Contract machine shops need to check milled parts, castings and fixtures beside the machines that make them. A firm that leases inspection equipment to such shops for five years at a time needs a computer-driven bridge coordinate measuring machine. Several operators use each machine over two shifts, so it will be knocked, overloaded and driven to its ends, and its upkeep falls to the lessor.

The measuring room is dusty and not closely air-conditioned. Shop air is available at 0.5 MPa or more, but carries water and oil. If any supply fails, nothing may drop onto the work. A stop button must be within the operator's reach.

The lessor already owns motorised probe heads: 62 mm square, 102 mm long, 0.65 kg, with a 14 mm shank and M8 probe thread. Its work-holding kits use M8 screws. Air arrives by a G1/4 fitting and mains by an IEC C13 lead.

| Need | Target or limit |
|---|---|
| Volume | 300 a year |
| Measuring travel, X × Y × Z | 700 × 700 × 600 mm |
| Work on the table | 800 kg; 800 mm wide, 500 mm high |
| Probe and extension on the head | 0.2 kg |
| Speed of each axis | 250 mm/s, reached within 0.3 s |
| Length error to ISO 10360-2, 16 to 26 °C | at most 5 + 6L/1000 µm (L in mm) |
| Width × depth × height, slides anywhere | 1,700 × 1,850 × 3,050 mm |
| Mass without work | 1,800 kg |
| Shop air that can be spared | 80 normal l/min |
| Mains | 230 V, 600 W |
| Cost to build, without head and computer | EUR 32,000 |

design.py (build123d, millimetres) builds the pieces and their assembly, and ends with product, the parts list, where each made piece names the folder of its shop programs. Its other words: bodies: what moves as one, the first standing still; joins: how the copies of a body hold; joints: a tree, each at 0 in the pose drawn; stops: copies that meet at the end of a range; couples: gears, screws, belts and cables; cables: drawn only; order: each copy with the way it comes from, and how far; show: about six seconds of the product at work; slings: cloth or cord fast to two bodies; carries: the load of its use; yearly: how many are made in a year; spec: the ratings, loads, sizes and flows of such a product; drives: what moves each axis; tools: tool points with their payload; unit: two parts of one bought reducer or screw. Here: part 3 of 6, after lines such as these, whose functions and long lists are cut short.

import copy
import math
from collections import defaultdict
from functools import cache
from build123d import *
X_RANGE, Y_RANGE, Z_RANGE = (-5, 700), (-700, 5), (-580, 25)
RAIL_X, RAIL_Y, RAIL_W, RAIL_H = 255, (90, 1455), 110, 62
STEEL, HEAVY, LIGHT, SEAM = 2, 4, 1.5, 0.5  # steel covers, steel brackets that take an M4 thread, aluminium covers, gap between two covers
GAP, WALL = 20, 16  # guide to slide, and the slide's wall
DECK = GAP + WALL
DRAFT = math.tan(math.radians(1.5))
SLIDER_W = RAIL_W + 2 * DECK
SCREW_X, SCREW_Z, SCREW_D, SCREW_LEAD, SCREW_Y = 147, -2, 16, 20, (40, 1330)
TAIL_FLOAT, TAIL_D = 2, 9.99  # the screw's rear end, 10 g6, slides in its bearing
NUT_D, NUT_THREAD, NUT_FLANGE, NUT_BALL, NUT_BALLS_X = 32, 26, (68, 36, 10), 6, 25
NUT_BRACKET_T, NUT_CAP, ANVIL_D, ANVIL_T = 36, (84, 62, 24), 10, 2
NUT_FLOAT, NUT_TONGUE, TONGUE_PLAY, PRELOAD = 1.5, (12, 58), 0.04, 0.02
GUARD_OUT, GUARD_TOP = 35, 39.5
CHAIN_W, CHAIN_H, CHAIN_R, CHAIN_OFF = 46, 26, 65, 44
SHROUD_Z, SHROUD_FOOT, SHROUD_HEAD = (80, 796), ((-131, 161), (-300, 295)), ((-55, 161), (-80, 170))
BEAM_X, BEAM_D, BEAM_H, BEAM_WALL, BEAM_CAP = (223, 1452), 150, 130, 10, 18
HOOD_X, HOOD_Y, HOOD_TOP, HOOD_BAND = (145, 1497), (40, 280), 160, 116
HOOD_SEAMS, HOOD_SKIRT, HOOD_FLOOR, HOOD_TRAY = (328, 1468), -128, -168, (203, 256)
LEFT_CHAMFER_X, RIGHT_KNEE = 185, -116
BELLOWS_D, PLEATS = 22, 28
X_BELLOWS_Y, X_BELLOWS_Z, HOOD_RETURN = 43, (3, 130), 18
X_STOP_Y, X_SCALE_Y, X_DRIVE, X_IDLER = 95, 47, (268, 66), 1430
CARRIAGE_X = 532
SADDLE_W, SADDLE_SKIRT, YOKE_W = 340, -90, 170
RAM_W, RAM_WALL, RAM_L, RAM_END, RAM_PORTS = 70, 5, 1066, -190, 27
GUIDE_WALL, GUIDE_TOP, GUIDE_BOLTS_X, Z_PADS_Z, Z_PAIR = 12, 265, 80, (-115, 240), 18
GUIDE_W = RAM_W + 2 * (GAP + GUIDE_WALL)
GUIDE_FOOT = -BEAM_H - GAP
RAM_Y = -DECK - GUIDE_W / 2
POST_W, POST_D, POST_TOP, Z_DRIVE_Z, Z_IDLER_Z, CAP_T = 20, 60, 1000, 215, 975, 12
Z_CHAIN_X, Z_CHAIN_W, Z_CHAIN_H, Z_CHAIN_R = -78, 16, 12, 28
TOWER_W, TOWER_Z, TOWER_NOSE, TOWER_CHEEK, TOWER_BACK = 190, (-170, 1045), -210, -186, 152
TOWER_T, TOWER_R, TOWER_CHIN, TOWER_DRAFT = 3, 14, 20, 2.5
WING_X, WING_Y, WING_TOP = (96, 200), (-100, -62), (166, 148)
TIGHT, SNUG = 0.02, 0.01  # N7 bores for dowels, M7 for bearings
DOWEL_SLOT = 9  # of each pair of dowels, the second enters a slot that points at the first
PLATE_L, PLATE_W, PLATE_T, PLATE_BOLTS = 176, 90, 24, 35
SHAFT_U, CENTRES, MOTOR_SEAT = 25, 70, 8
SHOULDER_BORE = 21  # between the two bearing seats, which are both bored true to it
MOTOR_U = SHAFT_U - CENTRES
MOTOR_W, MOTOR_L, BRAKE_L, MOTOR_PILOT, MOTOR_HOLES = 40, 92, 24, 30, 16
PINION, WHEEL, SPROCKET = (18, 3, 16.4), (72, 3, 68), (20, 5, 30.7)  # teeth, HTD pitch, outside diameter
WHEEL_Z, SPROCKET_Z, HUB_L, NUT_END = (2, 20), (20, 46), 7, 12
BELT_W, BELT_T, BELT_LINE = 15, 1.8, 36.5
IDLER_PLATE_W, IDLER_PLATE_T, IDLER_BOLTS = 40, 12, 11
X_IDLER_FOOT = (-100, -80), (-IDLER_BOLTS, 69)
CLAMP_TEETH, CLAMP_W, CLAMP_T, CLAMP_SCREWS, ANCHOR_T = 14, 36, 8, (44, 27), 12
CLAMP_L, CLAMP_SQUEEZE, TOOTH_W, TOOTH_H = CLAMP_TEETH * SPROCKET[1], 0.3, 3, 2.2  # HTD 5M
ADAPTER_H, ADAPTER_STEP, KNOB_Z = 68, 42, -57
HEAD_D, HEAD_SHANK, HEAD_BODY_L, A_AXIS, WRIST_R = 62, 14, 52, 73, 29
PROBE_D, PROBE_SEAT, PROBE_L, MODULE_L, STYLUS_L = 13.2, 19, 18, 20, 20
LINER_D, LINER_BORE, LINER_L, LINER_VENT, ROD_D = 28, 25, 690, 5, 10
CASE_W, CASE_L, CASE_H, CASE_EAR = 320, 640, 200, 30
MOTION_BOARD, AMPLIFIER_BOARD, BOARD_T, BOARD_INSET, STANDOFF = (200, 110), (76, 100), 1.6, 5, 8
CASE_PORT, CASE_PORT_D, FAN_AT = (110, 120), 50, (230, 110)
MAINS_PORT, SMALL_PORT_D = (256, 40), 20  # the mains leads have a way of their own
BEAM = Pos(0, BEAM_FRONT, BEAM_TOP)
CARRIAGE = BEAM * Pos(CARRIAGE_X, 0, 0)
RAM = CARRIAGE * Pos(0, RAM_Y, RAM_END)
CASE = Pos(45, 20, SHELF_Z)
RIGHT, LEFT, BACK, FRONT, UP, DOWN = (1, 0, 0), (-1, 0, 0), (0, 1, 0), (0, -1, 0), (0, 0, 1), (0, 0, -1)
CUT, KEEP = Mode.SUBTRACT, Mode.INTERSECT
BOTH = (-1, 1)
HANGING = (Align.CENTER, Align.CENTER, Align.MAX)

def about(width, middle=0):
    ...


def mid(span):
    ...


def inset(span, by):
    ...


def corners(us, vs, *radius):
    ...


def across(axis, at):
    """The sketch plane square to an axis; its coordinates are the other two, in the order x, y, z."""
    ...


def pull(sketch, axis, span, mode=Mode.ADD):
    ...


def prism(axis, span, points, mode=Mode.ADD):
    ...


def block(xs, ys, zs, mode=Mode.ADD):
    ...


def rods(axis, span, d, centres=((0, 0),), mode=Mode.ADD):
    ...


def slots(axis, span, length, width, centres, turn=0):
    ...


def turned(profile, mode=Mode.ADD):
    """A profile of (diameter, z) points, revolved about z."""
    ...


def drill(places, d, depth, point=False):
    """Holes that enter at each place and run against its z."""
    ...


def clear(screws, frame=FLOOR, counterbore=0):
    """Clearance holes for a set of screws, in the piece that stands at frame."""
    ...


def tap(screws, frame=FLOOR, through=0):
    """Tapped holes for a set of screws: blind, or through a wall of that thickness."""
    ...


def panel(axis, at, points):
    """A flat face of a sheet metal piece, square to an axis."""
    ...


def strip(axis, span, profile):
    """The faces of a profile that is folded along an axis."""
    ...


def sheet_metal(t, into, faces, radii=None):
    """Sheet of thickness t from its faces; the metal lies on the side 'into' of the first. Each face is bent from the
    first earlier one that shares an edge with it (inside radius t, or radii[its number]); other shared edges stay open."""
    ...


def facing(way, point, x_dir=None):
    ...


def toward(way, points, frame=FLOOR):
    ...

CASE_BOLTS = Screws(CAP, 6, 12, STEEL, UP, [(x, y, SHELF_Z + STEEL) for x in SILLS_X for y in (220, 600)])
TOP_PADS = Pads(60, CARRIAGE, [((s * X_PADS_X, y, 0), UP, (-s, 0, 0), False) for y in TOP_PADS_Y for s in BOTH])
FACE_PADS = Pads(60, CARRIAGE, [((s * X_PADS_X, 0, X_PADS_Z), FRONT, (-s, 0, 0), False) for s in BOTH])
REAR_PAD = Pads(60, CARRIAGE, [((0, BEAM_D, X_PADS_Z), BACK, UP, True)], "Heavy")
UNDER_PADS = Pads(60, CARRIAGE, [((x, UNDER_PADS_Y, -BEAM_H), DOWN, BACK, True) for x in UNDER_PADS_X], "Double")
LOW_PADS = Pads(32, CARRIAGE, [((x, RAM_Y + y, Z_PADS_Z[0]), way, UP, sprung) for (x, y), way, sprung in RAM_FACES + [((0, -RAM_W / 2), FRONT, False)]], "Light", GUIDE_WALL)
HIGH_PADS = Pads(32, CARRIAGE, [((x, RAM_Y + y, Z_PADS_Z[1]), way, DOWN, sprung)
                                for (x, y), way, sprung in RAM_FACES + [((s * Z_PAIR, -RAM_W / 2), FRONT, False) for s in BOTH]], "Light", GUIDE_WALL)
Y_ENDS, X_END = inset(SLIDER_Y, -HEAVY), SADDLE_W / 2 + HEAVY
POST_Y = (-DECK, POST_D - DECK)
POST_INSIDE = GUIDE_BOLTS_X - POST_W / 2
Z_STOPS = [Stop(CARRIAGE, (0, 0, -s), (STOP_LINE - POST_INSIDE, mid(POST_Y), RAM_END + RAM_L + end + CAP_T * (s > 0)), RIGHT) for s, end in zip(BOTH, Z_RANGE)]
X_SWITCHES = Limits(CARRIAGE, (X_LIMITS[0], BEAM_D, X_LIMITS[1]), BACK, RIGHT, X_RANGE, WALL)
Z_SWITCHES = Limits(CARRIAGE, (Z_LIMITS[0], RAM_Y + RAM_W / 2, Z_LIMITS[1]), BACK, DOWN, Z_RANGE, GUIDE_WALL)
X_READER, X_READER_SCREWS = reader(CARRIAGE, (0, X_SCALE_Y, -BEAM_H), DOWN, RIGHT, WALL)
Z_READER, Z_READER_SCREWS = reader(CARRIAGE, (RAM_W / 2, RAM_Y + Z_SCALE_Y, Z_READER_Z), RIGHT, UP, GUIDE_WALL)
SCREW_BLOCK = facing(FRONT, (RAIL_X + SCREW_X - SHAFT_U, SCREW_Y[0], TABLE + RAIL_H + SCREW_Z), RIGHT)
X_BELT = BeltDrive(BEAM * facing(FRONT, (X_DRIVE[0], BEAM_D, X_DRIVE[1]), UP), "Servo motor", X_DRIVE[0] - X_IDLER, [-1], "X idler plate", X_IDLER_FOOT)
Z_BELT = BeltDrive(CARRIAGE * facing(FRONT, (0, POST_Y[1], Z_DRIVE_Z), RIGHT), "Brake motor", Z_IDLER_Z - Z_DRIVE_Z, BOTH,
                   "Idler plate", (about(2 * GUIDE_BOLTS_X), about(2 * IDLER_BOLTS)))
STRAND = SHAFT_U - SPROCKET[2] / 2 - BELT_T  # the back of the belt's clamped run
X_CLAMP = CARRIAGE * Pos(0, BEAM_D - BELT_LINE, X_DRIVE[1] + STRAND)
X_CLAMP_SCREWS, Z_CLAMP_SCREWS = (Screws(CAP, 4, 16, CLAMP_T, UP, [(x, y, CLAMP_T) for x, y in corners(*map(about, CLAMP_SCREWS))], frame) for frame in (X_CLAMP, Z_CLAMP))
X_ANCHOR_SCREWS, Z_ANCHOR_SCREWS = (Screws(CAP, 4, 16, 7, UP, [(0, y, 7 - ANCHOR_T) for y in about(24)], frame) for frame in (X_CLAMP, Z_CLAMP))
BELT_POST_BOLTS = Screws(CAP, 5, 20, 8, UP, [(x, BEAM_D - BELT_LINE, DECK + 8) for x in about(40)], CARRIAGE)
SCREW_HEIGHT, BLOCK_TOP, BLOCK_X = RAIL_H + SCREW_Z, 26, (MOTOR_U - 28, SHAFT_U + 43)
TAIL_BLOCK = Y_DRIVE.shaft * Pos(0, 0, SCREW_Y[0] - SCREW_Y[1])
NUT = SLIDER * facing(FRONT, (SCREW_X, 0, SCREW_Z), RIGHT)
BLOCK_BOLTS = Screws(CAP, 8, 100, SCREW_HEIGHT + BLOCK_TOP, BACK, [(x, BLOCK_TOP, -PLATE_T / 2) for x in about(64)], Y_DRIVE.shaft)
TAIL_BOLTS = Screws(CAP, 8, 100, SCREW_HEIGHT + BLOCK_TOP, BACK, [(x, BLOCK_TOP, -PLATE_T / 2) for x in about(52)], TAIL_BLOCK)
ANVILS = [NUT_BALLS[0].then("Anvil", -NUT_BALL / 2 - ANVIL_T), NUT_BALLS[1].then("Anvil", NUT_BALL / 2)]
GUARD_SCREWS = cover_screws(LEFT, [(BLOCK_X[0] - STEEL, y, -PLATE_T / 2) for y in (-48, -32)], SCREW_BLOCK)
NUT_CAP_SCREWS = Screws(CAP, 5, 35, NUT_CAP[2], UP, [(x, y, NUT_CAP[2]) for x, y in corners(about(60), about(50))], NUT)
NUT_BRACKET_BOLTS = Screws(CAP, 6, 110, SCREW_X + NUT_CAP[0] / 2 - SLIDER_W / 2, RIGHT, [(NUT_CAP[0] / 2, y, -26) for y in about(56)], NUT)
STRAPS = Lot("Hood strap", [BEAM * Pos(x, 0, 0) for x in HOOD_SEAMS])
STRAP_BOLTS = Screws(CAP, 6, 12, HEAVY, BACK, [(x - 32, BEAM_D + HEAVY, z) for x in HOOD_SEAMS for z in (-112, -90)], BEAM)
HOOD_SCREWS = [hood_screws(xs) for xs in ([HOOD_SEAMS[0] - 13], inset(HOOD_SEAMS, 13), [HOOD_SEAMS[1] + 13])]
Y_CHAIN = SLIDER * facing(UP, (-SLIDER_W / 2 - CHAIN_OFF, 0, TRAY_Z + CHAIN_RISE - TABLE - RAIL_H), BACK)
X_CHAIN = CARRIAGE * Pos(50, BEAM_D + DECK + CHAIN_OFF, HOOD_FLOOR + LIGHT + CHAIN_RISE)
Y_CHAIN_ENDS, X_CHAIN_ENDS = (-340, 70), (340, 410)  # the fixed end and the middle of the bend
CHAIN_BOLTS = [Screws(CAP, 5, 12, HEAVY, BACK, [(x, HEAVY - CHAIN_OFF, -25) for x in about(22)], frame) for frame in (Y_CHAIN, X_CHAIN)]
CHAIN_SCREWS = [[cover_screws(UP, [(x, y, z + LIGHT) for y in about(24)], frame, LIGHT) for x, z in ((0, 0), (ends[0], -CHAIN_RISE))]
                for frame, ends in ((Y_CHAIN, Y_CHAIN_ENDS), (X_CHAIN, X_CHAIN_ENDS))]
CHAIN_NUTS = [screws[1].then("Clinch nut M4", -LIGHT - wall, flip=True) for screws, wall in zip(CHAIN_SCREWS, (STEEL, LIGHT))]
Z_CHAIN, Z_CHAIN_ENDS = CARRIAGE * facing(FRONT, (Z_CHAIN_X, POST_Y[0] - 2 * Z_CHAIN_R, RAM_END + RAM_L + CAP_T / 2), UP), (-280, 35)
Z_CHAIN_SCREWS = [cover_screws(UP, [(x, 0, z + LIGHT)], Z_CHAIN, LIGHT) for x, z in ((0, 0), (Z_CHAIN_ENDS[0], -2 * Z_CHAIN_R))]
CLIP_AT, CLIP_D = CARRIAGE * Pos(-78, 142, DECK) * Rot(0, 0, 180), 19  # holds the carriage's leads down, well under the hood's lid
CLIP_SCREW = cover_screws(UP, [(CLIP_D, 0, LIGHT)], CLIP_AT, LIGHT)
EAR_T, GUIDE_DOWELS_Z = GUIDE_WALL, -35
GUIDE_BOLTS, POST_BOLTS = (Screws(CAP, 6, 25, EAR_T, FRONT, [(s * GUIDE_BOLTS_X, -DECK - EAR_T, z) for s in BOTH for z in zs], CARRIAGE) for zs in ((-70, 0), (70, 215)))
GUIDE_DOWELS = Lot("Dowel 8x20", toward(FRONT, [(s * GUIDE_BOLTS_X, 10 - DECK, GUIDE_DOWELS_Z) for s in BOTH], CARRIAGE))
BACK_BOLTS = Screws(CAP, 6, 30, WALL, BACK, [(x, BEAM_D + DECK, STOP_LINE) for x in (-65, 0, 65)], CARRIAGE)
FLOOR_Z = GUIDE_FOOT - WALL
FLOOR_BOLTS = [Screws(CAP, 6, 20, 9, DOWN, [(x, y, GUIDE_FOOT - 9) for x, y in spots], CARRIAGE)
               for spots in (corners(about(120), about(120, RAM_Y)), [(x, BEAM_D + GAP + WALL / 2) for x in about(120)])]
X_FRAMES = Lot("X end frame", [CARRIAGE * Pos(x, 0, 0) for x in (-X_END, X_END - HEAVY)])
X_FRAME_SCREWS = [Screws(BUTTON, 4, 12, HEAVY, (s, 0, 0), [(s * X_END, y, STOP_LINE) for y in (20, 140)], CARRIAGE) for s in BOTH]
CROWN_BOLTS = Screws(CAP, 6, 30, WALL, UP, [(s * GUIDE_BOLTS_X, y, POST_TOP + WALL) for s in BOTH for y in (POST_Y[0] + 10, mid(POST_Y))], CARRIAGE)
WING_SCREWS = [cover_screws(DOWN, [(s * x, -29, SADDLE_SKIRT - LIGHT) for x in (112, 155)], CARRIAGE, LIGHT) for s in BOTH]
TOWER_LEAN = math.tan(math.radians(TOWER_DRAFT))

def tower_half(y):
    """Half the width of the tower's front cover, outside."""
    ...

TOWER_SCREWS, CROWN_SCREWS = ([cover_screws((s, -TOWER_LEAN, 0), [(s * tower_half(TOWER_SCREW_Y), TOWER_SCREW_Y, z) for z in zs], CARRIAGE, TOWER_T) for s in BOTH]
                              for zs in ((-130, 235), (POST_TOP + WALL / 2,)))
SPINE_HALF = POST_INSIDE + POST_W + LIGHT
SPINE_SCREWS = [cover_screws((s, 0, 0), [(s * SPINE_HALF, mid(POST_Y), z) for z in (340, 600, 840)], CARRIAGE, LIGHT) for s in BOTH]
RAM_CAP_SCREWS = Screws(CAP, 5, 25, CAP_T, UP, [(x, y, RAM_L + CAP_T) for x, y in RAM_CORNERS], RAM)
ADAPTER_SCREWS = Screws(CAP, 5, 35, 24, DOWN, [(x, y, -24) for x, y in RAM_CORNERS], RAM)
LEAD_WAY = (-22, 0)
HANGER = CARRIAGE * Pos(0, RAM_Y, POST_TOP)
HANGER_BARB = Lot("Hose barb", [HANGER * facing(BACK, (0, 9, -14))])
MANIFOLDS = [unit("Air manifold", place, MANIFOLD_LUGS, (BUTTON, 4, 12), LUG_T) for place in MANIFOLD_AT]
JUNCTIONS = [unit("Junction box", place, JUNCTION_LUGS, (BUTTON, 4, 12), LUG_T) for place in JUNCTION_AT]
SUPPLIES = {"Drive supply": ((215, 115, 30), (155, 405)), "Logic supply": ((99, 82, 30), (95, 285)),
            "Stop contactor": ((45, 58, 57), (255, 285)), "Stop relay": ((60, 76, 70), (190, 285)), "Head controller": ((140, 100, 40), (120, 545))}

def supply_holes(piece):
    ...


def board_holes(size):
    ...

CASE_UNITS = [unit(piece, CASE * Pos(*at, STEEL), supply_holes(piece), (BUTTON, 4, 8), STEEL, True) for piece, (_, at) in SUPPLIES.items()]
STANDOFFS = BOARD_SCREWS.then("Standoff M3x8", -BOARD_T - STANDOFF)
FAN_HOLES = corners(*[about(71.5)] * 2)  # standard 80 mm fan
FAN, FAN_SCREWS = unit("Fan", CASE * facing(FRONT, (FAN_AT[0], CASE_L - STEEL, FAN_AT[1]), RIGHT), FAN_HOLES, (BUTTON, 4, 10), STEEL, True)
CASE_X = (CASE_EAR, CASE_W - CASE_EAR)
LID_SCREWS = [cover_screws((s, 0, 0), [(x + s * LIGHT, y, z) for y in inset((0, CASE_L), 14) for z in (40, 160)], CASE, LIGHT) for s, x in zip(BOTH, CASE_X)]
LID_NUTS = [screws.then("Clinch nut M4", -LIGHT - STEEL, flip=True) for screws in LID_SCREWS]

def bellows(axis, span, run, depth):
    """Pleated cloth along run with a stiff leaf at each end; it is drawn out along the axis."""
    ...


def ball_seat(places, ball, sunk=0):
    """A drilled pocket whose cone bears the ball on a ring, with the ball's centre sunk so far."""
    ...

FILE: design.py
@cache
def make_hood_strap():
    """Carries the beam's covers under each seam."""
    back, top, arm = HOOD_Y[1] - LIGHT, HOOD_TOP - LIGHT, -50
    with BuildPart() as strap:
        faces = strip("x", (-46, 23), [(BEAM_D + HEAVY, -124), (BEAM_D + HEAVY, arm), (back, arm), (back, top), (80, top)])
        sheet_metal(HEAVY, FRONT, [faces[k] for k in (2, 3, 1, 0)])
        prism("z", (arm, arm + HEAVY), corners((-34, 11), (170, 250), 10), CUT)
        clear(STRAP_BOLTS, STRAPS.places[0])
        for screws in (*HOOD_SCREWS[0], *HOOD_SCREWS[1]):
            tap(screws, STRAPS.places[0], through=HEAVY)
    return strap.part


def make_hood_lid():
    """The X bellows hang on its return flange."""
    with BuildPart() as lid:
        sheet_metal(LIGHT, DOWN, strip("x", inset(HOOD_SEAMS, SEAM), [(HOOD_Y[1], HOOD_TOP), (HOOD_Y[0], HOOD_TOP), (HOOD_Y[0], HOOD_BAND), (HOOD_Y[0] + HOOD_RETURN, HOOD_BAND)]))
        clear(HOOD_SCREWS[1][0], BEAM)
    return lid.part


def make_hood_back():
    """Its floor is the tray of the X chain."""
    xs = inset(HOOD_SEAMS, SEAM)
    with BuildPart() as back:
        sheet_metal(LIGHT, FRONT, [panel("y", HOOD_Y[1], corners(xs, (HOOD_SKIRT, HOOD_TOP - LIGHT - SEAM))),
                                   *strip("x", (RAIL_X + SHROUD_HEAD[0][1] + 6, xs[1]), [(HOOD_Y[1], HOOD_SKIRT), (HOOD_TRAY[1], HOOD_FLOOR), (HOOD_TRAY[0], HOOD_FLOOR), (HOOD_TRAY[0], HOOD_SKIRT)])])
        clear(HOOD_SCREWS[1][1], BEAM)
        drill(CHAIN_NUTS[1].seen_from(BEAM), 5.4, LIGHT)
    return back.part


def make_left_hood():
    """Houses the X motor."""
    end, seam, knee, beam_end = HOOD_X[0], HOOD_SEAMS[0] - SEAM, -1, BEAM_X[0] - BEAM_CAP - 2
    flank = [(LEFT_CHAMFER_X, HOOD_SKIRT), (end, knee), (end, HOOD_TOP), (seam, HOOD_TOP)]
    with BuildPart() as hood:
        wall, chamfer_ = strip("y", HOOD_Y, flank[2::-1])
        sheet_metal(LIGHT, RIGHT, [wall, panel("y", HOOD_Y[0], flank + [(seam, 2), (beam_end, 2), (beam_end, HOOD_SKIRT)]), panel("y", HOOD_Y[1], flank + [(seam, HOOD_SKIRT)]),
                                   panel("z", HOOD_TOP, corners((end, seam), HOOD_Y)), chamfer_])
        for screws in HOOD_SCREWS[0]:
            clear(screws, BEAM)
    return hood.part


def make_right_hood():
    end, seam, beam_end = HOOD_X[1], HOOD_SEAMS[1] + SEAM, BEAM_X[1] + BEAM_CAP + 1
    flank = [(beam_end, HOOD_FLOOR), (end, RIGHT_KNEE), (end, HOOD_TOP), (seam, HOOD_TOP)]
    with BuildPart() as hood:
        wall, chamfer_ = strip("y", HOOD_Y, flank[2::-1])
        sheet_metal(LIGHT, LEFT, [wall, panel("y", HOOD_Y[0], flank + [(seam, 2), (beam_end, 2)]), panel("y", HOOD_Y[1], flank + [(seam, HOOD_FLOOR)]),
                                  panel("z", HOOD_TOP, corners((seam, end), HOOD_Y)), chamfer_])
        for screws in HOOD_SCREWS[2]:
            clear(screws, BEAM)
    return hood.part


def hanging_bellows(run):
    """Every pleat is slit for the lid's flange and slides on it, 3 above the beam."""
    bellows("z", X_BELLOWS_Z, run, (X_BELLOWS_Y, X_BELLOWS_Y + BELLOWS_D))
    block(run, (HOOD_Y[0], HOOD_Y[0] + HOOD_RETURN + 1), (HOOD_BAND - 1, HOOD_BAND + LIGHT), CUT)


def make_left_bellows():
    with BuildPart() as cloth:
        hanging_bellows((HOOD_X[0] + LIGHT, CARRIAGE_X - X_END))
    return cloth.part


def make_right_bellows():
    with BuildPart() as cloth:
        hanging_bellows((CARRIAGE_X + X_END, HOOD_X[1] - LIGHT))
    return cloth.part


@cache
def make_chain_bracket():
    with BuildPart() as bracket:
        sheet_metal(HEAVY, DOWN, strip("x", about(40), [(CHAIN_W / 2 + 2, 0), (-CHAIN_OFF, 0), (-CHAIN_OFF, -36)]))
        clear(CHAIN_BOLTS[0], Y_CHAIN)
        tap(CHAIN_SCREWS[0][0], Y_CHAIN, through=HEAVY)
    return bracket.part


def cable_chain(ends, screws, frame, width=CHAIN_W, height=CHAIN_H, radius=CHAIN_R, pitch=40):
    """Two side bands, cross bars, and a floor at each end."""
    (fixed, bend), rise = ends, 2 * radius
    centre = (bend, height / 2 - radius)
    with BuildSketch(across("y", -width / 2)) as band:
        with Locations(centre):
            Circle(radius + height / 2)
            Circle(radius - height / 2, mode=CUT)
            Rectangle(2 * rise, 2 * rise, align=(Align.MAX, Align.CENTER), mode=CUT)
        for start, z in ((-15, 0), (fixed - 15, -rise)):
            with Locations((start, z)):
                Rectangle(bend - start, height, align=(Align.MIN, Align.MIN))
    for y in (0, width - LIGHT):
        pull(Pos(0, y, 0) * band.sketch, "y", (0, LIGHT))
    bars = [Pos(x, 0, z + height / 2) for start, z in ((0, 0), (fixed, -rise)) for x in range(start + pitch, bend, pitch)]
    bars += [Pos(centre[0], 0, centre[1]) * Rot(0, turn, 0) * Pos(0, 0, radius) for turn in range(18, 180, 36)]
    with Locations(*[bar * Pos(0, 0, s * ((height - LIGHT) / 2 - 0.5)) for bar in bars for s in BOTH]):
        Box(pitch / 4, width - 1, LIGHT)
    for x, z in ((0, 0), (fixed, -rise)):
        block(about(30, x), about(width), (z, z + LIGHT))
    for pair in screws:
        clear(pair, frame)


def make_y_chain():
    with BuildPart() as chain:
        cable_chain(Y_CHAIN_ENDS, CHAIN_SCREWS[0], Y_CHAIN)
    return chain.part


def make_x_chain():
    with BuildPart() as chain:
        cable_chain(X_CHAIN_ENDS, CHAIN_SCREWS[1], X_CHAIN)
    return chain.part


def make_z_chain():
    with BuildPart() as chain:
        cable_chain(Z_CHAIN_ENDS, Z_CHAIN_SCREWS, Z_CHAIN, Z_CHAIN_W, Z_CHAIN_H, Z_CHAIN_R, 20)
    return chain.part


def make_cable_clip():
    with BuildPart() as clip:
        rods("y", about(12), CLIP_D + 2 * LIGHT, [(0, CLIP_D / 2 + LIGHT)])
        block((-3, CLIP_D + 6), about(12), (0, LIGHT))
        rods("y", about(12), CLIP_D, [(0, CLIP_D / 2 + LIGHT + 0.2)], CUT)
        clear(CLIP_SCREW, CLIP_AT)
    return clip.part


# ======================================================================================================================
# Drives
# ======================================================================================================================


def bearing_seat(x, z, way, depth=8):
    """A 26 M7 bore for a 6000 or 7000 bearing, with its lead-in."""
    place = facing(way, (x, 0, z))
    drill([place], 26 - SNUG, depth)
    with Locations(place):
        Cone(12.9, 13.5, 0.6, align=HANGING, mode=CUT)


def reduction_seats():
    """Two bearing bores back to back, and the motor's pocket with slots to tension the belt."""
    bearing_seat(SHAFT_U, 0, UP)
    bearing_seat(SHAFT_U, -PLATE_T, DOWN)
    rods("z", (-PLATE_T, 0), SHOULDER_BORE, [(SHAFT_U, 0)], CUT)
    prism("z", (-PLATE_T, -MOTOR_SEAT), corners(about(MOTOR_W + 5, MOTOR_U), about(MOTOR_W + 3), 5.5), CUT)
    slots("z", (-MOTOR_SEAT, 0), MOTOR_PILOT + 2.2, MOTOR_PILOT + 0.2, [(MOTOR_U, 0)])
    slots("z", (-MOTOR_SEAT, 0), 6.5, 4.5, corners(about(2 * MOTOR_HOLES, MOTOR_U), about(2 * MOTOR_HOLES)))


@cache
def make_drive_plate():
    with BuildPart() as plate:
        prism("z", (-PLATE_T, 0), corners(about(PLATE_L), about(PLATE_W), 4))
        reduction_seats()
        clear(Z_BELT.bolts, Z_BELT.frame)
    return plate.part


def make_screw_block():
    with BuildPart() as mount:
        prism("z", (-PLATE_T, 0), corners(BLOCK_X, (-SCREW_HEIGHT, BLOCK_TOP), 2))
        reduction_seats()
        clear(BLOCK_BOLTS, SCREW_BLOCK)
        tap(GUARD_SCREWS, SCREW_BLOCK)
    return mount.part


def make_belt_guard():
    """Keeps fingers that push the bellows aside out of the Y belt."""
    xs, ys = (BLOCK_X[0] - STEEL, BLOCK_X[1] - 3), (2 - SCREW_HEIGHT, GUARD_TOP)
    with BuildPart() as guard:
        sheet_metal(STEEL, DOWN, [panel("z", GUARD_OUT, corners(xs, ys)), panel("x", xs[0], corners(ys, (2 - PLATE_T, GUARD_OUT))),
                                  panel("y", GUARD_TOP, corners(xs, (-2, GUARD_OUT)))])
        clear(GUARD_SCREWS, SCREW_BLOCK)
    return guard.part


def make_tail_block():
    with BuildPart() as mount:
        prism("z", (-PLATE_T, 0), corners(about(70), (-SCREW_HEIGHT, BLOCK_TOP), 2))
        bearing_seat(0, 0, UP)
        rods("z", (-PLATE_T, 0), 21, mode=CUT)
        clear(TAIL_BOLTS, TAIL_BLOCK)
    return mount.part


def journal(start, end):
    """The profile of a 10 k5 journal from z = start, with an M8 x 1 end for the lock nut that clamps the stack."""
    return [(10, start), (10, end - 1), (9, end - 0.5), (6.4, end - 0.5), (6.4, end + 1.5), (8, end + 1.5), (8, end + NUT_END - 0.7), (6.6, end + NUT_END), (0, end + NUT_END)]


@cache
def make_drive_shaft():
    with BuildPart() as shaft:
        turned([(0, -PLATE_T - 4), (13, -PLATE_T - 4), (14, -PLATE_T - 3.5), (14, -PLATE_T), *journal(-PLATE_T, SPROCKET_Z[1])])
        block(about(12), (4.5, 6), (WHEEL_Z[1] - HUB_L, SPROCKET_Z[0] + HUB_L), CUT)
    return shaft.part


def make_ball_screw():
    """16 x 20, with machined ends."""
    tail = SCREW_Y[0] - SCREW_Y[1]
    with BuildPart() as screw:
        turned([(0, tail - 8), (9, tail - 8), (TAIL_D, tail - 7.5), (TAIL_D, tail + TAIL_FLOAT), (14, tail + TAIL_FLOAT), (14, tail + 10), (SCREW_D, tail + 11),
                (SCREW_D, -PLATE_T - 11), (14, -PLATE_T - 10), (14, -PLATE_T), *journal(-PLATE_T, WHEEL_Z[1])])
        block(about(12), (4.5, 6), (WHEEL_Z[1] - HUB_L, WHEEL_Z[1]), CUT)
    return screw.part


def make_ball_nut():
    seat = NUT_BALL / 2
    with BuildPart() as nut:
        turned([(SCREW_D + 0.1, -40), (NUT_D, -40), (NUT_D, seat), (NUT_THREAD, seat), (NUT_THREAD, seat + NUT_FLANGE[2]), (SCREW_D + 0.1, seat + NUT_FLANGE[2])])
    return nut.part


def cross(body, tongues, radius, root):
    """A rounded rectangle with a tongue above and below."""
    quarter = [(body[0] / 2, body[1] / 2, radius), (tongues[0] / 2, body[1] / 2, root), (tongues[0] / 2, tongues[1] / 2)]
    half = quarter + [(-x, *rest) for x, *rest in quarter[::-1]]
    return half + [(-x, -y, *rest) for x, y, *rest in half]


def make_nut_flange():
    """It pushes through balls, which slide on the anvils as the screw sags; two tongues in upright slots take its torque as a couple."""
    zs = (NUT_BALL / 2, NUT_BALL / 2 + NUT_FLANGE[2])
    with BuildPart() as flange:
        prism("z", zs, cross(NUT_FLANGE[:2], NUT_TONGUE, 6, 3.2))
        rods("z", zs, NUT_THREAD, mode=CUT)
        for way, z in zip((DOWN, UP), zs):
            ball_seat(toward(way, [(s * NUT_BALLS_X, 0, z) for s in BOTH]), NUT_BALL)
    return flange.part


def make_nut_bracket():
    with BuildPart() as bracket:
        prism("z", (-NUT_BRACKET_T, 0), corners((SLIDER_W / 2 - SCREW_X, NUT_CAP[0] / 2), about(70), 1.5))
        rods("z", (-NUT_BRACKET_T, 0), NUT_D + 2 * NUT_FLOAT + 1, mode=CUT)
        drill(ANVILS[0].seen_from(NUT, -ANVIL_T), ANVIL_D + 0.1, ANVIL_T)
        tap(NUT_CAP_SCREWS, NUT)
        clear(NUT_BRACKET_BOLTS, NUT)
    return bracket.part


def make_nut_cap():
    with BuildPart() as cap:
        prism("z", (0, NUT_CAP[2]), corners(about(NUT_CAP[0]), about(NUT_CAP[1]), 4))
        prism("z", (0, NUT_FLANGE[2] + NUT_BALL), cross([side + 2 * NUT_FLOAT for side in NUT_FLANGE[:2]], (NUT_TONGUE[0] + TONGUE_PLAY, NUT_CAP[1] + 2), 5.5, 4), CUT)
        rods("z", (0, NUT_CAP[2]), SCREW_D + 4, mode=CUT)
        pockets = [place * Rot(180, 0, 0) for place in ANVILS[1].seen_from(NUT)]
        drill(pockets, ANVIL_D + 0.1, ANVIL_T + 0.3)
        drill(pockets, 6, NUT_CAP[2])
        clear(NUT_CAP_SCREWS, NUT)
    return cap.part


def ring(outside, bore, length):
    turned([(bore, 0), (outside, 0), (outside, length), (bore, length)])


@cache
def make_bearing_sleeve():
    with BuildPart() as sleeve:
        ring(14, 10.2, PLATE_T - 16)
    return sleeve.part


def make_preload_sleeve():
    """Ground 0.02 shorter than the web of its screw block measures: the lock nut then preloads the two bearings with about 250 N."""
    with BuildPart() as sleeve:
        ring(14, 10.2, PLATE_T - 16 - PRELOAD)
    return sleeve.part


@cache
def make_shaft_collar():
    with BuildPart() as collar:
        ring(14, 10.2, WHEEL_Z[0])
    return collar.part


@cache
def make_idler_ring():
    with BuildPart() as spacer:
        ring(11, 8.2, 2)
    return spacer.part


def pulley(size, teeth_z, hub, bore, set_screw, flanged):
    """An HTD pulley; the set screw in its hub bears on the shaft's flat, with threadlocker."""
    teeth, pitch, d = size
    with BuildSketch(across("z", teeth_z[0])) as rim:
        Circle(d / 2)
        with PolarLocations(d / 2 - 0.1 * pitch, teeth):
            Circle(0.3 * pitch, mode=CUT)
    pull(rim.sketch, "z", teeth_z)
    if flanged:
        for z in inset(teeth_z, 0.4):
            rods("z", about(0.8, z), d + 4)
    rods("z", hub[1], hub[0])
    rods("z", (0, SPROCKET_Z[1]), bore, mode=CUT)
    rods("y", (0, hub[0]), set_screw, [(0, mid(hub[1]))], CUT)


WHEEL_RIM, WHEEL_HUB = (WHEEL_Z[0], WHEEL_Z[1] - HUB_L), (WHEEL_Z[1] - HUB_L, WHEEL_Z[1])
SPROCKET_HUB = (SPROCKET_Z[0], SPROCKET_Z[0] + HUB_L)


@cache
def make_motor_pulley():
    with BuildPart() as pinion:
        pulley(PINION, WHEEL_RIM, (16, WHEEL_HUB), 8.02, 3, True)
    return pinion.part


@cache
def make_reduction_pulley():
    with BuildPart() as wheel:
        pulley(WHEEL, WHEEL_RIM, (22, WHEEL_HUB), 10.02, 4, False)
    return wheel.part


@cache
def make_sprocket():
    with BuildPart() as sprocket:
        pulley(SPROCKET, (SPROCKET_HUB[1], SPROCKET_Z[1]), (22, SPROCKET_HUB), 10.02, 4, True)
    return sprocket.part


@cache
def make_reduction_belt():
    """HTD 285-3M-9."""
    lean = math.asin((WHEEL[2] - PINION[2]) / 2 / CENTRES)
    with BuildPart() as belt:
        for grow, mode in ((1.2, Mode.ADD), (0, CUT)):
            wheels = [(MOTOR_U, PINION[2] / 2 + grow), (SHAFT_U, WHEEL[2] / 2 + grow)]
            with BuildSketch(across("z", WHEEL_RIM[0] + 1)) as hull:
                for u, r in wheels:
                    with Locations((u, 0)):
                        Circle(r)
                Polygon(*[(u - r * math.sin(lean), s * r * math.cos(lean)) for s, pair in ((-1, wheels), (1, wheels[::-1])) for u, r in pair], align=None)
            pull(hull.sketch, "z", inset(WHEEL_RIM, 1), mode)
    return belt.part


def belt_loop(span):
    """HTD 5M, 15 wide, steel cord."""
    with BuildSketch(across("z", -BELT_W / 2)) as loop:
        SlotCenterToCenter(span, SPROCKET[2] + 2 * BELT_T, rotation=90)
        SlotCenterToCenter(span, SPROCKET[2], rotation=90, mode=CUT)
    pull(loop.sketch, "z", about(BELT_W))


def make_x_belt():
    with BuildPart() as belt:
        belt_loop(X_BELT.span)
    return belt.part


def make_z_belt():
    with BuildPart() as belt:
        belt_loop(Z_BELT.span)
    return belt.part


TOOTH_PLACES = [SPROCKET[1] * (k - (CLAMP_TEETH - 1) / 2) for k in range(CLAMP_TEETH)]


@cache
def make_belt_clamp():
    """Seven teeth of each belt end lie in its grooves, and it squeezes the belt's back by 0.3 before its lands meet the anchor."""
    floor = BELT_T - CLAMP_SQUEEZE
    with BuildPart() as clamp:
        block(about(CLAMP_L), about(CLAMP_W), (0, CLAMP_T))
        block(about(CLAMP_L), about(BELT_W + TOOTH_W + 1.4), (0, floor), CUT)
        slots("z", (floor, floor + TOOTH_H), BELT_W + 1 + TOOTH_W, TOOTH_W, [(x, 0) for x in TOOTH_PLACES], 90)
        fillet(clamp.edges().filter_by_position(Axis.Z, floor + TOOTH_H - 0.1, floor + TOOTH_H + 0.1).filter_by(Plane.XY), TOOTH_W / 2 - 0.05)
        clear(X_CLAMP_SCREWS, X_CLAMP)
    return clamp.part


@cache
def make_belt_anchor():
    """The belt's back lies on it, under the clamp."""
    with BuildPart() as anchor:
        block(about(CLAMP_L), about(CLAMP_W), (-ANCHOR_T, 0))
        tap(X_CLAMP_SCREWS, X_CLAMP, through=ANCHOR_T)
        clear(X_ANCHOR_SCREWS, X_CLAMP, counterbore=ANCHOR_T - X_ANCHOR_SCREWS.grip)
    return anchor.part

def make_belt_post():
    """Stands on the saddle under the X belt's anchor."""
    foot, top = DECK - X_DRIVE[1] - STRAND, -ANCHOR_T
    with BuildPart() as post:
        prism("y", about(CLAMP_W), [(-28, foot), (28, foot), (28, foot + 8), (10, foot + 8, 5.5), (10, top), (-10, top), (-10, foot + 8, 5.5), (-28, foot + 8)])
        clear(BELT_POST_BOLTS, X_CLAMP)
        tap(X_ANCHOR_SCREWS, X_CLAMP)
    return post.part


def idler_holes(drive):
    """The axle's slot, the thread of the jack screw that tensions the belt, and the bolts."""
    frame = drive.far_plate.places[0]
    slots("z", (-IDLER_PLATE_T, 0), 16.2, 8.2, [(SHAFT_U, 0)], 90)
    drill(drive.jack.seen_from(frame), 4, drive.jack.length)
    clear(drive.far_bolts, frame)


def make_idler_plate():
    """Spans the tower's posts."""
    with BuildPart() as plate:
        prism("z", (-IDLER_PLATE_T, 0), corners(about(PLATE_L), about(IDLER_PLATE_W), 4))
        idler_holes(Z_BELT)
    return plate.part


def make_x_idler_plate():
    """Stands up from a long foot, which four screws hold to the beam's back."""
    (low, knee), (_, toe), side, top = inset(X_IDLER_FOOT[0], -10), inset(X_IDLER_FOOT[1], -9), IDLER_PLATE_W / 2, SHAFT_U + 20
    with BuildPart() as plate:
        prism("z", (-IDLER_PLATE_T, 0), [(low, -side, 4), (top, -side, 4), (top, side, 4), (knee, side, 8), (knee, toe, 4), (low, toe, 4)])
        idler_holes(X_BELT)
    return plate.part


@cache
def make_idler_axle():
    seat, end, tail = BELT_LINE - 8, BELT_LINE + 8, -IDLER_PLATE_T - NUT_END
    with BuildPart() as axle:
        turned([(0, tail), (6.6, tail), (8, tail + 0.7), (8, 0), (16, 0), (16, seat - 3), (11, seat - 3), (11, seat), (8, seat), (8, end - 2.5), (7, end - 2), (4.4, end - 2),
                (4.4, end), (6, end), (6, end + 4.3), (4.6, end + 5), (0, end + 5)])
    return axle.part


@cache
def make_idler():
    """Toothed like the sprocket and flanged, on two 608 bearings."""
    d, rim, edge = SPROCKET[2], BELT_W / 2 + 0.5, BELT_W / 2 + 2
    half = [(18, 1), (22 - SNUG, 1), (22 - SNUG, edge - 0.5), (23, edge), (35, edge), (35, rim), (d, rim)]
    with BuildPart() as idler:
        turned(half + [(across_, -z) for across_, z in half[::-1]])
        with PolarLocations(d / 2 - 0.1 * SPROCKET[1], SPROCKET[0]):
            Cylinder(TOOTH_W / 2, 2 * rim, mode=CUT)
    return idler.part


def motor_case(length):
    """40 square flange, pilot 30, four M4; an encoder under the round cap."""
    prism("z", (20 - length, 0), corners(about(MOTOR_W), about(MOTOR_W), 5))
    rods("z", (-length, 20 - length), MOTOR_W - 2)
    rods("z", (0, 2.5), MOTOR_PILOT)
    block(about(18), (0, MOTOR_W / 2 + 10), (22 - length, 44 - length))
    rods("z", (-30, 3), 8.1, mode=CUT)
    drill([Pos(x, y, 0) for x, y in corners(*[about(2 * MOTOR_HOLES)] * 2)], 4, 10)


@cache
def make_servo_motor():
    with BuildPart() as motor:
        motor_case(MOTOR_L)
    return motor.part


def make_brake_motor():
    with BuildPart() as motor:
        motor_case(MOTOR_L + BRAKE_L)
    return motor.part


@cache
def make_motor_shaft():
    end = MOTOR_SEAT + WHEEL_Z[1]
    with BuildPart() as shaft:
        rods("z", (-29.9, end), 8)
        block(about(8), (3.5, 4), (MOTOR_SEAT, end), CUT)
    return shaft.part


# ======================================================================================================================
# Carriage and tower
# ======================================================================================================================


def saddle_room():
    """The drafted corner that the beam runs in."""
    low = SADDLE_SKIRT - 10
    return [(-GAP - (GAP - low) * DRAFT, low), (2 * BEAM_D, low), (2 * BEAM_D, GAP), (-GAP, GAP, 8)]


def make_saddle():
    """An L-shaped sand casting over the beam's top and front."""
    with BuildPart() as saddle:
        block(about(SADDLE_W), (-DECK, BEAM_D + GAP), (SADDLE_SKIRT, DECK))
        prism("x", about(SADDLE_W), saddle_room(), CUT)
        TOP_PADS.holes(CARRIAGE)
        FACE_PADS.holes(CARRIAGE)
        for screws in (GUIDE_BOLTS, BELT_POST_BOLTS, MANIFOLDS[1][1], MANIFOLDS[2][1], JUNCTIONS[1][1], CLIP_SCREW):
            tap(screws, CARRIAGE, through=WALL)
        drill(GUIDE_DOWELS.seen_from(CARRIAGE, -10), 8 - TIGHT, 10, point=True)
        for screws in (BACK_BOLTS, *X_FRAME_SCREWS, *WING_SCREWS):
            tap(screws, CARRIAGE)
        rods("z", (GAP - 2, DECK), 22, [(s * 50, y) for s in BOTH for y in (-4, 140)], CUT)  # ways for hoses and leads
    return saddle.part


def make_back_plate():
    with BuildPart() as plate:
        prism("y", (BEAM_D + GAP, BEAM_D + DECK), corners(about(YOKE_W), (GUIDE_FOOT, DECK), 1.5))
        REAR_PAD.holes(CARRIAGE)
        X_SWITCHES.holes(CARRIAGE)
        clear(BACK_BOLTS, CARRIAGE)
        tap(CHAIN_BOLTS[1], CARRIAGE, through=WALL)
        tap(FLOOR_BOLTS[1], CARRIAGE)
    return plate.part


def make_floor_plate():
    """Closes the carriage under the beam and round the ram."""
    zs, front = (FLOOR_Z, GUIDE_FOOT), RAM_Y - GUIDE_W / 2 - 4
    with BuildPart() as plate:
        prism("z", zs, corners(about(YOKE_W), (front, BEAM_D + DECK), 8))
        prism("z", zs, corners(about(RAM_W + 10), about(RAM_W + 10, RAM_Y), 5.5), CUT)
        UNDER_PADS.holes(CARRIAGE)
        clear(X_READER_SCREWS, CARRIAGE)
        for bolts in FLOOR_BOLTS:
            clear(bolts, CARRIAGE, counterbore=WALL - bolts.grip)
    return plate.part


@cache
def make_x_end_frame():
    """Takes a bellows and the buffer."""
    (front, rear), (low, top) = (X_BELLOWS_Y, X_BELLOWS_Y + BELLOWS_D), (X_BELLOWS_Z[0], HOOD_BAND - 3)
    with BuildPart() as frame:
        prism("x", (0, HEAVY), [(10, GAP - 3, 3), (front, GAP - 3, 3), (front, low), (rear, low), (rear, GAP - 3, 3), (149, GAP - 3, 3), (149, DECK + 3, 3),
                                (rear, DECK + 3, 3), (rear, top), (front, top), (front, DECK + 3, 3), (10, DECK + 3, 3)])
        clear(X_FRAME_SCREWS[0], X_FRAMES.places[0])
    return frame.part


def guide_section():
    """The Z guide's extrusion: a square tube with two ears that fit the tower cover's sides."""
    half, front, ear = GUIDE_W / 2, RAM_Y - GUIDE_W / 2, -DECK - EAR_T
    side = [(tower_half(-DECK) - TOWER_T, -DECK), (tower_half(ear) - TOWER_T, ear), (half, ear), (half, front)]
    return side + [(-x, y) for x, y in side[::-1]], corners(about(GUIDE_W - 2 * GUIDE_WALL), about(GUIDE_W - 2 * GUIDE_WALL, RAM_Y), 3)


GUIDE_WINDOW, GUIDE_PORT = ((0, 60), 220, 70), ((0, 95), 90, 50)  # middle, length, width


def make_z_guide():
    outside, room = guide_section()
    front = RAM_Y - GUIDE_W / 2
    with BuildPart() as guide:
        prism("z", (GUIDE_FOOT, GUIDE_TOP), outside)
        prism("z", (GUIDE_FOOT, GUIDE_TOP), room, CUT)
        slots("y", (front, front + GUIDE_WALL), *GUIDE_WINDOW[1:], GUIDE_WINDOW[:1], 90)
        slots("y", (-DECK - GUIDE_WALL, -DECK), *GUIDE_PORT[1:], GUIDE_PORT[:1])
        LOW_PADS.holes(CARRIAGE)
        HIGH_PADS.holes(CARRIAGE)
        Z_SWITCHES.holes(CARRIAGE)
        drill(GUIDE_DOWELS.seen_from(CARRIAGE, -10 - EAR_T)[:1], 8, EAR_T)
        slots("y", (-DECK - EAR_T, -DECK), DOWEL_SLOT, 8, [(GUIDE_BOLTS_X, GUIDE_DOWELS_Z)])
        for screws in (GUIDE_BOLTS, POST_BOLTS, Z_READER_SCREWS):
            clear(screws, CARRIAGE)
        for screws in (FLOOR_BOLTS[0], *TOWER_SCREWS):
            tap(screws, CARRIAGE)
    return guide.part


def tower_post(side):
    block(about(POST_W, side * GUIDE_BOLTS_X), POST_Y, (DECK, POST_TOP))
    for screws in (POST_BOLTS, Z_BELT.bolts, Z_BELT.far_bolts, CROWN_BOLTS, SPINE_SCREWS[side > 0]):
        tap(screws, CARRIAGE)


def make_left_post():
    """Carries the Z stops and the fixed end of the Z chain."""
    with BuildPart() as post:
        tower_post(-1)
        tap(Z_CHAIN_SCREWS[1], CARRIAGE)
        for stop in Z_STOPS:
            tap(stop.bolts, CARRIAGE, through=POST_W)
    return post.part


def make_right_post():
    """With holes for the driver at the belt clamp."""
    with BuildPart() as post:
        tower_post(1)
        drill(Z_CLAMP_SCREWS.seen_from(CARRIAGE, STRAND + CLAMP_T - POST_INSIDE - POST_W), 9, POST_W)
    return post.part


def make_crown_plate():
    """The balance cylinder's rod hangs from it."""
    ear, out = -DECK - EAR_T, POST_INSIDE + POST_W
    side = [(out, POST_Y[1], 3), (out, -DECK + 6, 8), (tower_half(-DECK) - TOWER_T, -DECK), (tower_half(ear) - TOWER_T, ear), (22, RAM_Y - 22, 10)]
    with BuildPart() as plate:
        prism("z", (POST_TOP, POST_TOP + WALL), side + [(-x, *rest) for x, *rest in side[::-1]])
        rods("z", (POST_TOP, POST_TOP + WALL), ROD_D + 1, [(0, RAM_Y)], CUT)
        clear(CROWN_BOLTS, CARRIAGE)
        for screws in CROWN_SCREWS:
            tap(screws, CARRIAGE)
    return plate.part


def tower_form(wall, low, rim=-DECK):
    """The tower cover's body, less a wall: a convex front between drafted sides, a chamfered chin and a rounded top."""
    half = lambda y: tower_half(y) - wall
    top = lambda y: TOWER_Z[1] - wall + (y + DECK) * TOWER_LEAN
    chin = (TOWER_NOSE - TOWER_CHEEK) / TOWER_CHIN
    shift = wall * math.hypot(1, chin)
    with BuildPart() as form:
        with BuildSketch(across("z", low)) as plan:
            with BuildLine():
                cheeks = [(s * half(TOWER_CHEEK), TOWER_CHEEK + 0.8 * wall) for s in BOTH]
                ThreePointArc(cheeks[0], (0, TOWER_NOSE + wall), cheeks[1])
                Polyline(cheeks[1], (half(rim), rim), (-half(rim), rim), cheeks[0])
            make_face()
            fillet(plan.vertices().sort_by(Axis.Y)[:2], TOWER_R - wall)
        extrude(amount=TOWER_Z[1] + 10 - low)
        prism("x", about(2 * TOWER_W), [(rim, top(rim)), (TOWER_NOSE - 1, top(TOWER_NOSE - 1)), (TOWER_NOSE - 1, TOWER_Z[1] + 20), (rim, TOWER_Z[1] + 20)], CUT)
        fillet([e for e in form.faces().sort_by(Axis.Z)[-1].edges() if e.center().Y < rim - 1], TOWER_R - 3 - wall)
        prism("x", about(2 * TOWER_W), [(TOWER_CHEEK + shift + chin * (z - TOWER_Z[0]), z) for z in (low - 1, TOWER_Z[0] + 2 * TOWER_CHIN)] + [(TOWER_NOSE - 30, low - 1)], CUT)
    return form.part


def make_tower_cover():
    """Thermoformed."""
    with BuildPart() as cover:
        add(tower_form(0, TOWER_Z[0], -DECK - SEAM))
        add(tower_form(TOWER_T, TOWER_Z[0] - 1, 1 - DECK), mode=CUT)
        for screws in (*TOWER_SCREWS, *CROWN_SCREWS):
            clear(screws, CARRIAGE)
    return cover.part


def tower_side(side):
    """One side of the tower's rear cover, with half of its back and top."""
    front, (low, top), xs = SEAM - DECK, (WING_TOP[0] + 2, TOWER_Z[1]), (side * SEAM / 2, side * SPINE_HALF)
    notch, lip = front + 7, xs[1] - side * 2 * LIGHT
    sheet_metal(LIGHT, (-side, 0, 0), [panel("x", xs[1], [(front, low), (TOWER_BACK, low), (TOWER_BACK, top), (notch, top), (notch, POST_TOP - 2), (front, POST_TOP - 2)]),
                                       panel("y", TOWER_BACK, corners(xs, (low, top))),
                                       panel("z", top, [(xs[0], front), (lip, front), (lip, notch), (xs[1], notch), (xs[1], TOWER_BACK), (xs[0], TOWER_BACK)])])
    clear(SPINE_SCREWS[side > 0], CARRIAGE)


def make_left_tower_side():
    with BuildPart() as cover:
        tower_side(-1)
    return cover.part


def make_right_tower_side():
    with BuildPart() as cover:
        tower_side(1)
    return cover.part


def wing(side):
    """Covers the front pads beside the tower; its top and front fall away outward."""
    (near, far), low, (ahead, behind), slot = [side * x for x in WING_X], SADDLE_SKIRT - LIGHT, WING_Y, HOOD_Y[0] - 2
    front = [(near, ahead, low), (far, behind, low), (far, behind, WING_TOP[1]), (near, ahead, WING_TOP[0])]
    sheet_metal(LIGHT, BACK, [front, [front[3], front[2], (far, slot, WING_TOP[1]), (near, slot, WING_TOP[0])],
                              panel("x", far, [(behind, low), (-3, low), (-3, 3), (slot, 3), (slot, WING_TOP[1]), (behind, WING_TOP[1])]),
                              panel("z", low, [(near, ahead), (far, behind), (far, -3), (near, -3)])])
    clear(WING_SCREWS[side > 0], CARRIAGE)


def make_left_wing():
    with BuildPart() as cover:
        wing(-1)
    return cover.part


def make_right_wing():
    with BuildPart() as cover:
        wing(1)
    return cover.part


# ======================================================================================================================
# Ram, head and probe
# ======================================================================================================================


def ram_room():
    """The inside of the extrusion; its corners are filled for the end screws."""
    a, b = RAM_W / 2 - RAM_WALL, RAM_W / 2 - RAM_WALL - 14
    return [(a, -b), (a, b), (b, a), (-b, a), (-a, b), (-a, -b), (-b, -a), (b, -a)]


def make_ram():
    with BuildPart() as ram:
        block(about(RAM_W), about(RAM_W), (0, RAM_L))
        prism("z", (0, RAM_L), ram_room(), CUT)
        tap(RAM_CAP_SCREWS, RAM)
        tap(ADAPTER_SCREWS, RAM)
    return ram.part


def make_ram_cap():
    """Holds the balance cylinder; its tongue takes the belt's anchor and meets the buffers, and its arm takes the chain."""
    half, tongue, rear = RAM_W / 2, (12 - POST_INSIDE, STRAND - ANCHOR_T), POST_Y[1] - 4 - RAM_Y
    tip, arm = Z_CHAIN_X - Z_CHAIN_W / 2, POST_Y[0] - 2 * Z_CHAIN_R - RAM_Y
    with BuildPart() as cap:
        prism("z", (RAM_L, RAM_L + CAP_T), [(-half, -half, 3), (half, -half, 3), (half, half, 3), (tongue[1], half + 6, 6), (tongue[1], rear, 3), (tongue[0], rear, 3),
                                            (tongue[0], arm + 20, 6), (tip, arm + 20, 3), (tip, arm, 3), (-half, arm, 6)])
        rods("z", (RAM_L, RAM_L + CAP_T), 22, mode=CUT)
        rods("z", (RAM_L, RAM_L + CAP_T), 9, [LEAD_WAY], CUT)
        clear(RAM_CAP_SCREWS, RAM)
        tap(Z_ANCHOR_SCREWS, RAM)
        tap(Z_CHAIN_SCREWS[0], RAM)
    return cap.part


def make_cylinder_liner():
    """The room under the piston breathes into the ram."""
    with BuildPart() as liner:
        turned([(0, -LINER_L), (LINER_D, -LINER_L), (LINER_D, 0), (22, 0), (22, CAP_T + 4), (ROD_D + 0.1, CAP_T + 4), (ROD_D + 0.1, -14), (LINER_BORE, -14), (LINER_BORE, 5 - LINER_L), (0, 5 - LINER_L)])
        rods("z", (-LINER_L, 5 - LINER_L), LINER_VENT, mode=CUT)
    return liner.part


def make_cylinder_rod():
    """Hollow: the air comes in at its collar."""
    piston = RAM_END + RAM_L + Z_RANGE[0] - 40 - POST_TOP
    with BuildPart() as rod:
        turned([(0, piston - 16), (LINER_BORE - 0.1, piston - 16), (LINER_BORE - 0.1, piston), (ROD_D, piston), (ROD_D, -22), (20, -22), (20, -6), (ROD_D, -6), (ROD_D, WALL + 20), (0, WALL + 20)])
        drill(HANGER_BARB.seen_from(HANGER, -2), 9, 2)
        drill(HANGER_BARB.seen_from(HANGER), 5, 6)
    return rod.part


@cache
def make_damping_ring():
    with BuildPart() as damper:
        ring(20, ROD_D + 0.2, 6)
    return damper.part


def make_head_adapter():
    """Takes the head's 14 shank; the probe lead ends in the socket on its left."""
    with BuildPart() as adapter:
        prism("z", (-ADAPTER_STEP, 0), corners(about(RAM_W), about(RAM_W), 2))
        prism("z", (-ADAPTER_H, -ADAPTER_STEP), corners(about(RAM_W), about(42), 2))
        drill([facing(DOWN, (0, 0, -ADAPTER_H))], HEAD_SHANK, ADAPTER_H)
        clear(ADAPTER_SCREWS, RAM, counterbore=ADAPTER_STEP - ADAPTER_SCREWS.grip)
        drill([Pos(*LEAD_WAY, 0)], 9, -KNOB_Z - 2, point=True)
        drill([facing(RIGHT, (RAM_W / 2, 0, KNOB_Z))], 6.6, 14)
        drill([facing(RIGHT, (RAM_W / 2, 0, KNOB_Z))], 6, RAM_W / 2)
        drill([facing(LEFT, (-RAM_W / 2, 0, KNOB_Z))], 12, 8)  # M12 x 1
        drill([facing(LEFT, (-RAM_W / 2, 0, KNOB_Z))], 11, 19, point=True)
    return adapter.part


KNOB_REACH = RAM_W / 2 - HEAD_SHANK / 2 + 8


def make_clamp_knob():
    """Its M6 tip bears on the flat of the head's shank."""
    with BuildPart() as knob:
        turned([(0, 0), (4.6, 0), (6, 0.7), (6, KNOB_REACH - 5), (10, KNOB_REACH - 5), (10, KNOB_REACH), (17, KNOB_REACH), (18, KNOB_REACH + 0.5),
                (18, KNOB_REACH + 16), (16, KNOB_REACH + 17), (0, KNOB_REACH + 17)])
    return knob.part


def make_head_socket():
    with BuildPart() as socket:
        turned([(0, -6), (12, -6), (12, 0), (14, 0), (14, 12), (12, 12), (12, 20, 2), (0, 20)])
    return socket.part


def make_head_body():
    with BuildPart() as body:
        turned([(0, 0), (44, 0), (44, -4), (HEAD_D + 6, -10, 4), (HEAD_D + 6, 10 - HEAD_BODY_L, 8), (50, -HEAD_BODY_L), (0, -HEAD_BODY_L)])
        block(about(HEAD_D), about(HEAD_D), (-HEAD_BODY_L, 0), KEEP)
        rods("y", (-HEAD_D / 2 - 1.5, 0), 26, [(0, -28)])
        rods("y", (-HEAD_D / 2 - 2.5, 0), 5, [(0, -28)])
        turned([(0, 0), (HEAD_SHANK - 0.02, 0), (HEAD_SHANK - 0.02, 39), (HEAD_SHANK - 2, 40), (0, 40)])
        block((HEAD_SHANK / 2 - 0.5, HEAD_SHANK), about(HEAD_SHANK), (4, 20), CUT)
        rods("z", (-HEAD_BODY_L, 20 - HEAD_BODY_L), 30.1, mode=CUT)
    return body.part


def make_head_swivel():
    top = A_AXIS - HEAD_BODY_L - 0.1
    with BuildPart() as swivel:
        Sphere(WRIST_R)
        block(about(HEAD_D), about(HEAD_D), (top, WRIST_R), CUT)
        rods("z", (top - 8, top), 46)
        rods("z", (top, top + 20), 30)
        rods("x", about(22.2), 2 * WRIST_R - 17.8, mode=CUT)
        prism("x", about(22.2), [(0, 0), (-20, -WRIST_R), (WRIST_R + 1, -WRIST_R), (WRIST_R + 1, top - 3), (12, top - 3)], CUT)
        rods("x", about(40), 12.1, mode=CUT)
    return swivel.part


def make_head_wrist():
    with BuildPart() as wrist:
        rods("x", about(22), 2 * WRIST_R - 18)
        rods("x", about(39.8), 12)
        rods("z", (-PROBE_SEAT - 3, 0), PROBE_D + 4)
        rods("z", (-PROBE_SEAT - 3, -PROBE_SEAT), PROBE_D + 0.4, mode=CUT)
        drill([facing(DOWN, (0, 0, -PROBE_SEAT))], 8, 7)  # M8 probe thread
    return wrist.part


def make_probe_body():
    with BuildPart() as body:
        turned([(0, 5), (8, 5), (8, 0), (PROBE_D, 0), (PROBE_D, -PROBE_L), (0, -PROBE_L)])
    return body.part


def make_probe_module():
    with BuildPart() as module:
        turned([(0, 0), (PROBE_D, 0), (PROBE_D, -6), (PROBE_D - 1, -6), (PROBE_D - 1, -7), (PROBE_D, -7), (PROBE_D, 5 - MODULE_L), (9, 1 - MODULE_L), (4, 1 - MODULE_L), (4, -MODULE_L), (0, -MODULE_L)])
        drill([facing(DOWN, (0, 0, -MODULE_L))], 2, 4)  # M2 stylus thread
    return module.part


def make_stylus():
    with BuildPart() as stylus:
        turned([(0, 3), (2, 3), (2, 0), (3, 0), (3, -3), (1.4, -7), (1.4, 1 - STYLUS_L), (0, 1 - STYLUS_L)])
        with Locations((0, 0, 1 - STYLUS_L)):
            Sphere(1)
    return stylus.part


# ======================================================================================================================
# Controller, air set and distribution
# ======================================================================================================================


def make_controller_chassis():
    with BuildPart() as chassis:
        sheet_metal(STEEL, UP, [panel("z", 0, corners((0, CASE_W), (0, CASE_L))), *[panel("y", y, corners(CASE_X, (0, CASE_H))) for y in (0, CASE_L)],
                                *[panel("x", x, corners(ys, (14, CASE_H))) for x in CASE_X for ys in ((0, 24), (CASE_L, CASE_L - 24))]])
        rear = (CASE_L - STEEL, CASE_L)
        rods("y", rear, CASE_PORT_D + 6, [CASE_PORT], CUT)
        rods("y", rear, SMALL_PORT_D + 6, [MAINS_PORT], CUT)
        slots("y", rear, 56, 6, [(FAN_AT[0] + 10 * k, FAN_AT[1]) for k in range(-2, 3)], 90)
        slots("y", (0, STEEL), 100, 6, [(CASE_W / 2 + 14 * k, CASE_H / 2) for k in range(-7, 8)], 90)
        for screws in (CASE_BOLTS, FAN_SCREWS, *[screws for _, screws in CASE_UNITS]):
            clear(screws, CASE)
        for nuts in LID_NUTS:
            drill(nuts.seen_from(CASE), 5.4, STEEL)
        drill(STANDOFFS.seen_from(CASE, -STEEL), 4.2, STEEL)
    return chassis.part


@cache
def make_controller_lid():
    """One of two like halves: the left one draws off sideways once the cabinet's side is off."""
    left, top = CASE_X[0] - LIGHT, CASE_H + 2 * LIGHT
    with BuildPart() as lid:
        sheet_metal(LIGHT, RIGHT, strip("y", (0, CASE_L), [(left, 10), (left, top), ((CASE_W - SEAM) / 2, top)]))
        clear(LID_SCREWS[0], CASE)
    return lid.part


@cache
def make_grommet(d):
    with BuildPart() as grommet:
        turned([(d, -2), (d + 12, -2), (d + 12, 0), (d + 6, 0), (d + 6, STEEL), (d + 8, STEEL), (d + 6, STEEL + 2), (d, STEEL + 2)])
    return grommet.part


def board(size):
    prism("z", (0, BOARD_T), corners(about(size[0]), about(size[1])))
    rods("z", (0, BOARD_T), 3.2, board_holes(size), CUT)


def make_motion_board():
    with BuildPart() as pcb:
        board(MOTION_BOARD)
    return pcb.part


@cache
def make_amplifier_board():
    with BuildPart() as pcb:
        board(AMPLIFIER_BOARD)
    return pcb.part


def supply_case(piece):
    """A cased unit with a terminal step along its right end."""
    (length, width, height), _ = SUPPLIES[piece]
    block(about(length), about(width), (0, height))
    block((length / 2 - 12, length / 2), about(width - 8), (height - 12, height), CUT)
    drill(toward(DOWN, [(x, y, 0) for x, y in supply_holes(piece)]), 4, 8)


def make_drive_supply():
    with BuildPart() as supply:
        supply_case("Drive supply")
    return supply.part


def make_logic_supply():
    with BuildPart() as supply:
        supply_case("Logic supply")
    return supply.part


def make_stop_contactor():
    with BuildPart() as contactor:
        supply_case("Stop contactor")
    return contactor.part


def make_stop_relay():
    with BuildPart() as relay:
        supply_case("Stop relay")
    return relay.part


def make_head_controller():
    with BuildPart() as controller:
        supply_case("Head controller")
    return controller.part


def make_fan():
    with BuildPart() as fan:
        prism("z", (0, 25), corners(about(80), about(80), 4))
        rods("z", (0, 25), 76, mode=CUT)
        rods("z", (0, 25), 32)
        with PolarLocations(27, 7):
            with Locations(Pos(0, 0, 12) * Rot(40, 0, 0)):
                Box(25, 20, 1.5)
        rods("z", (0, 25), 4, FAN_HOLES, CUT)
    return fan.part
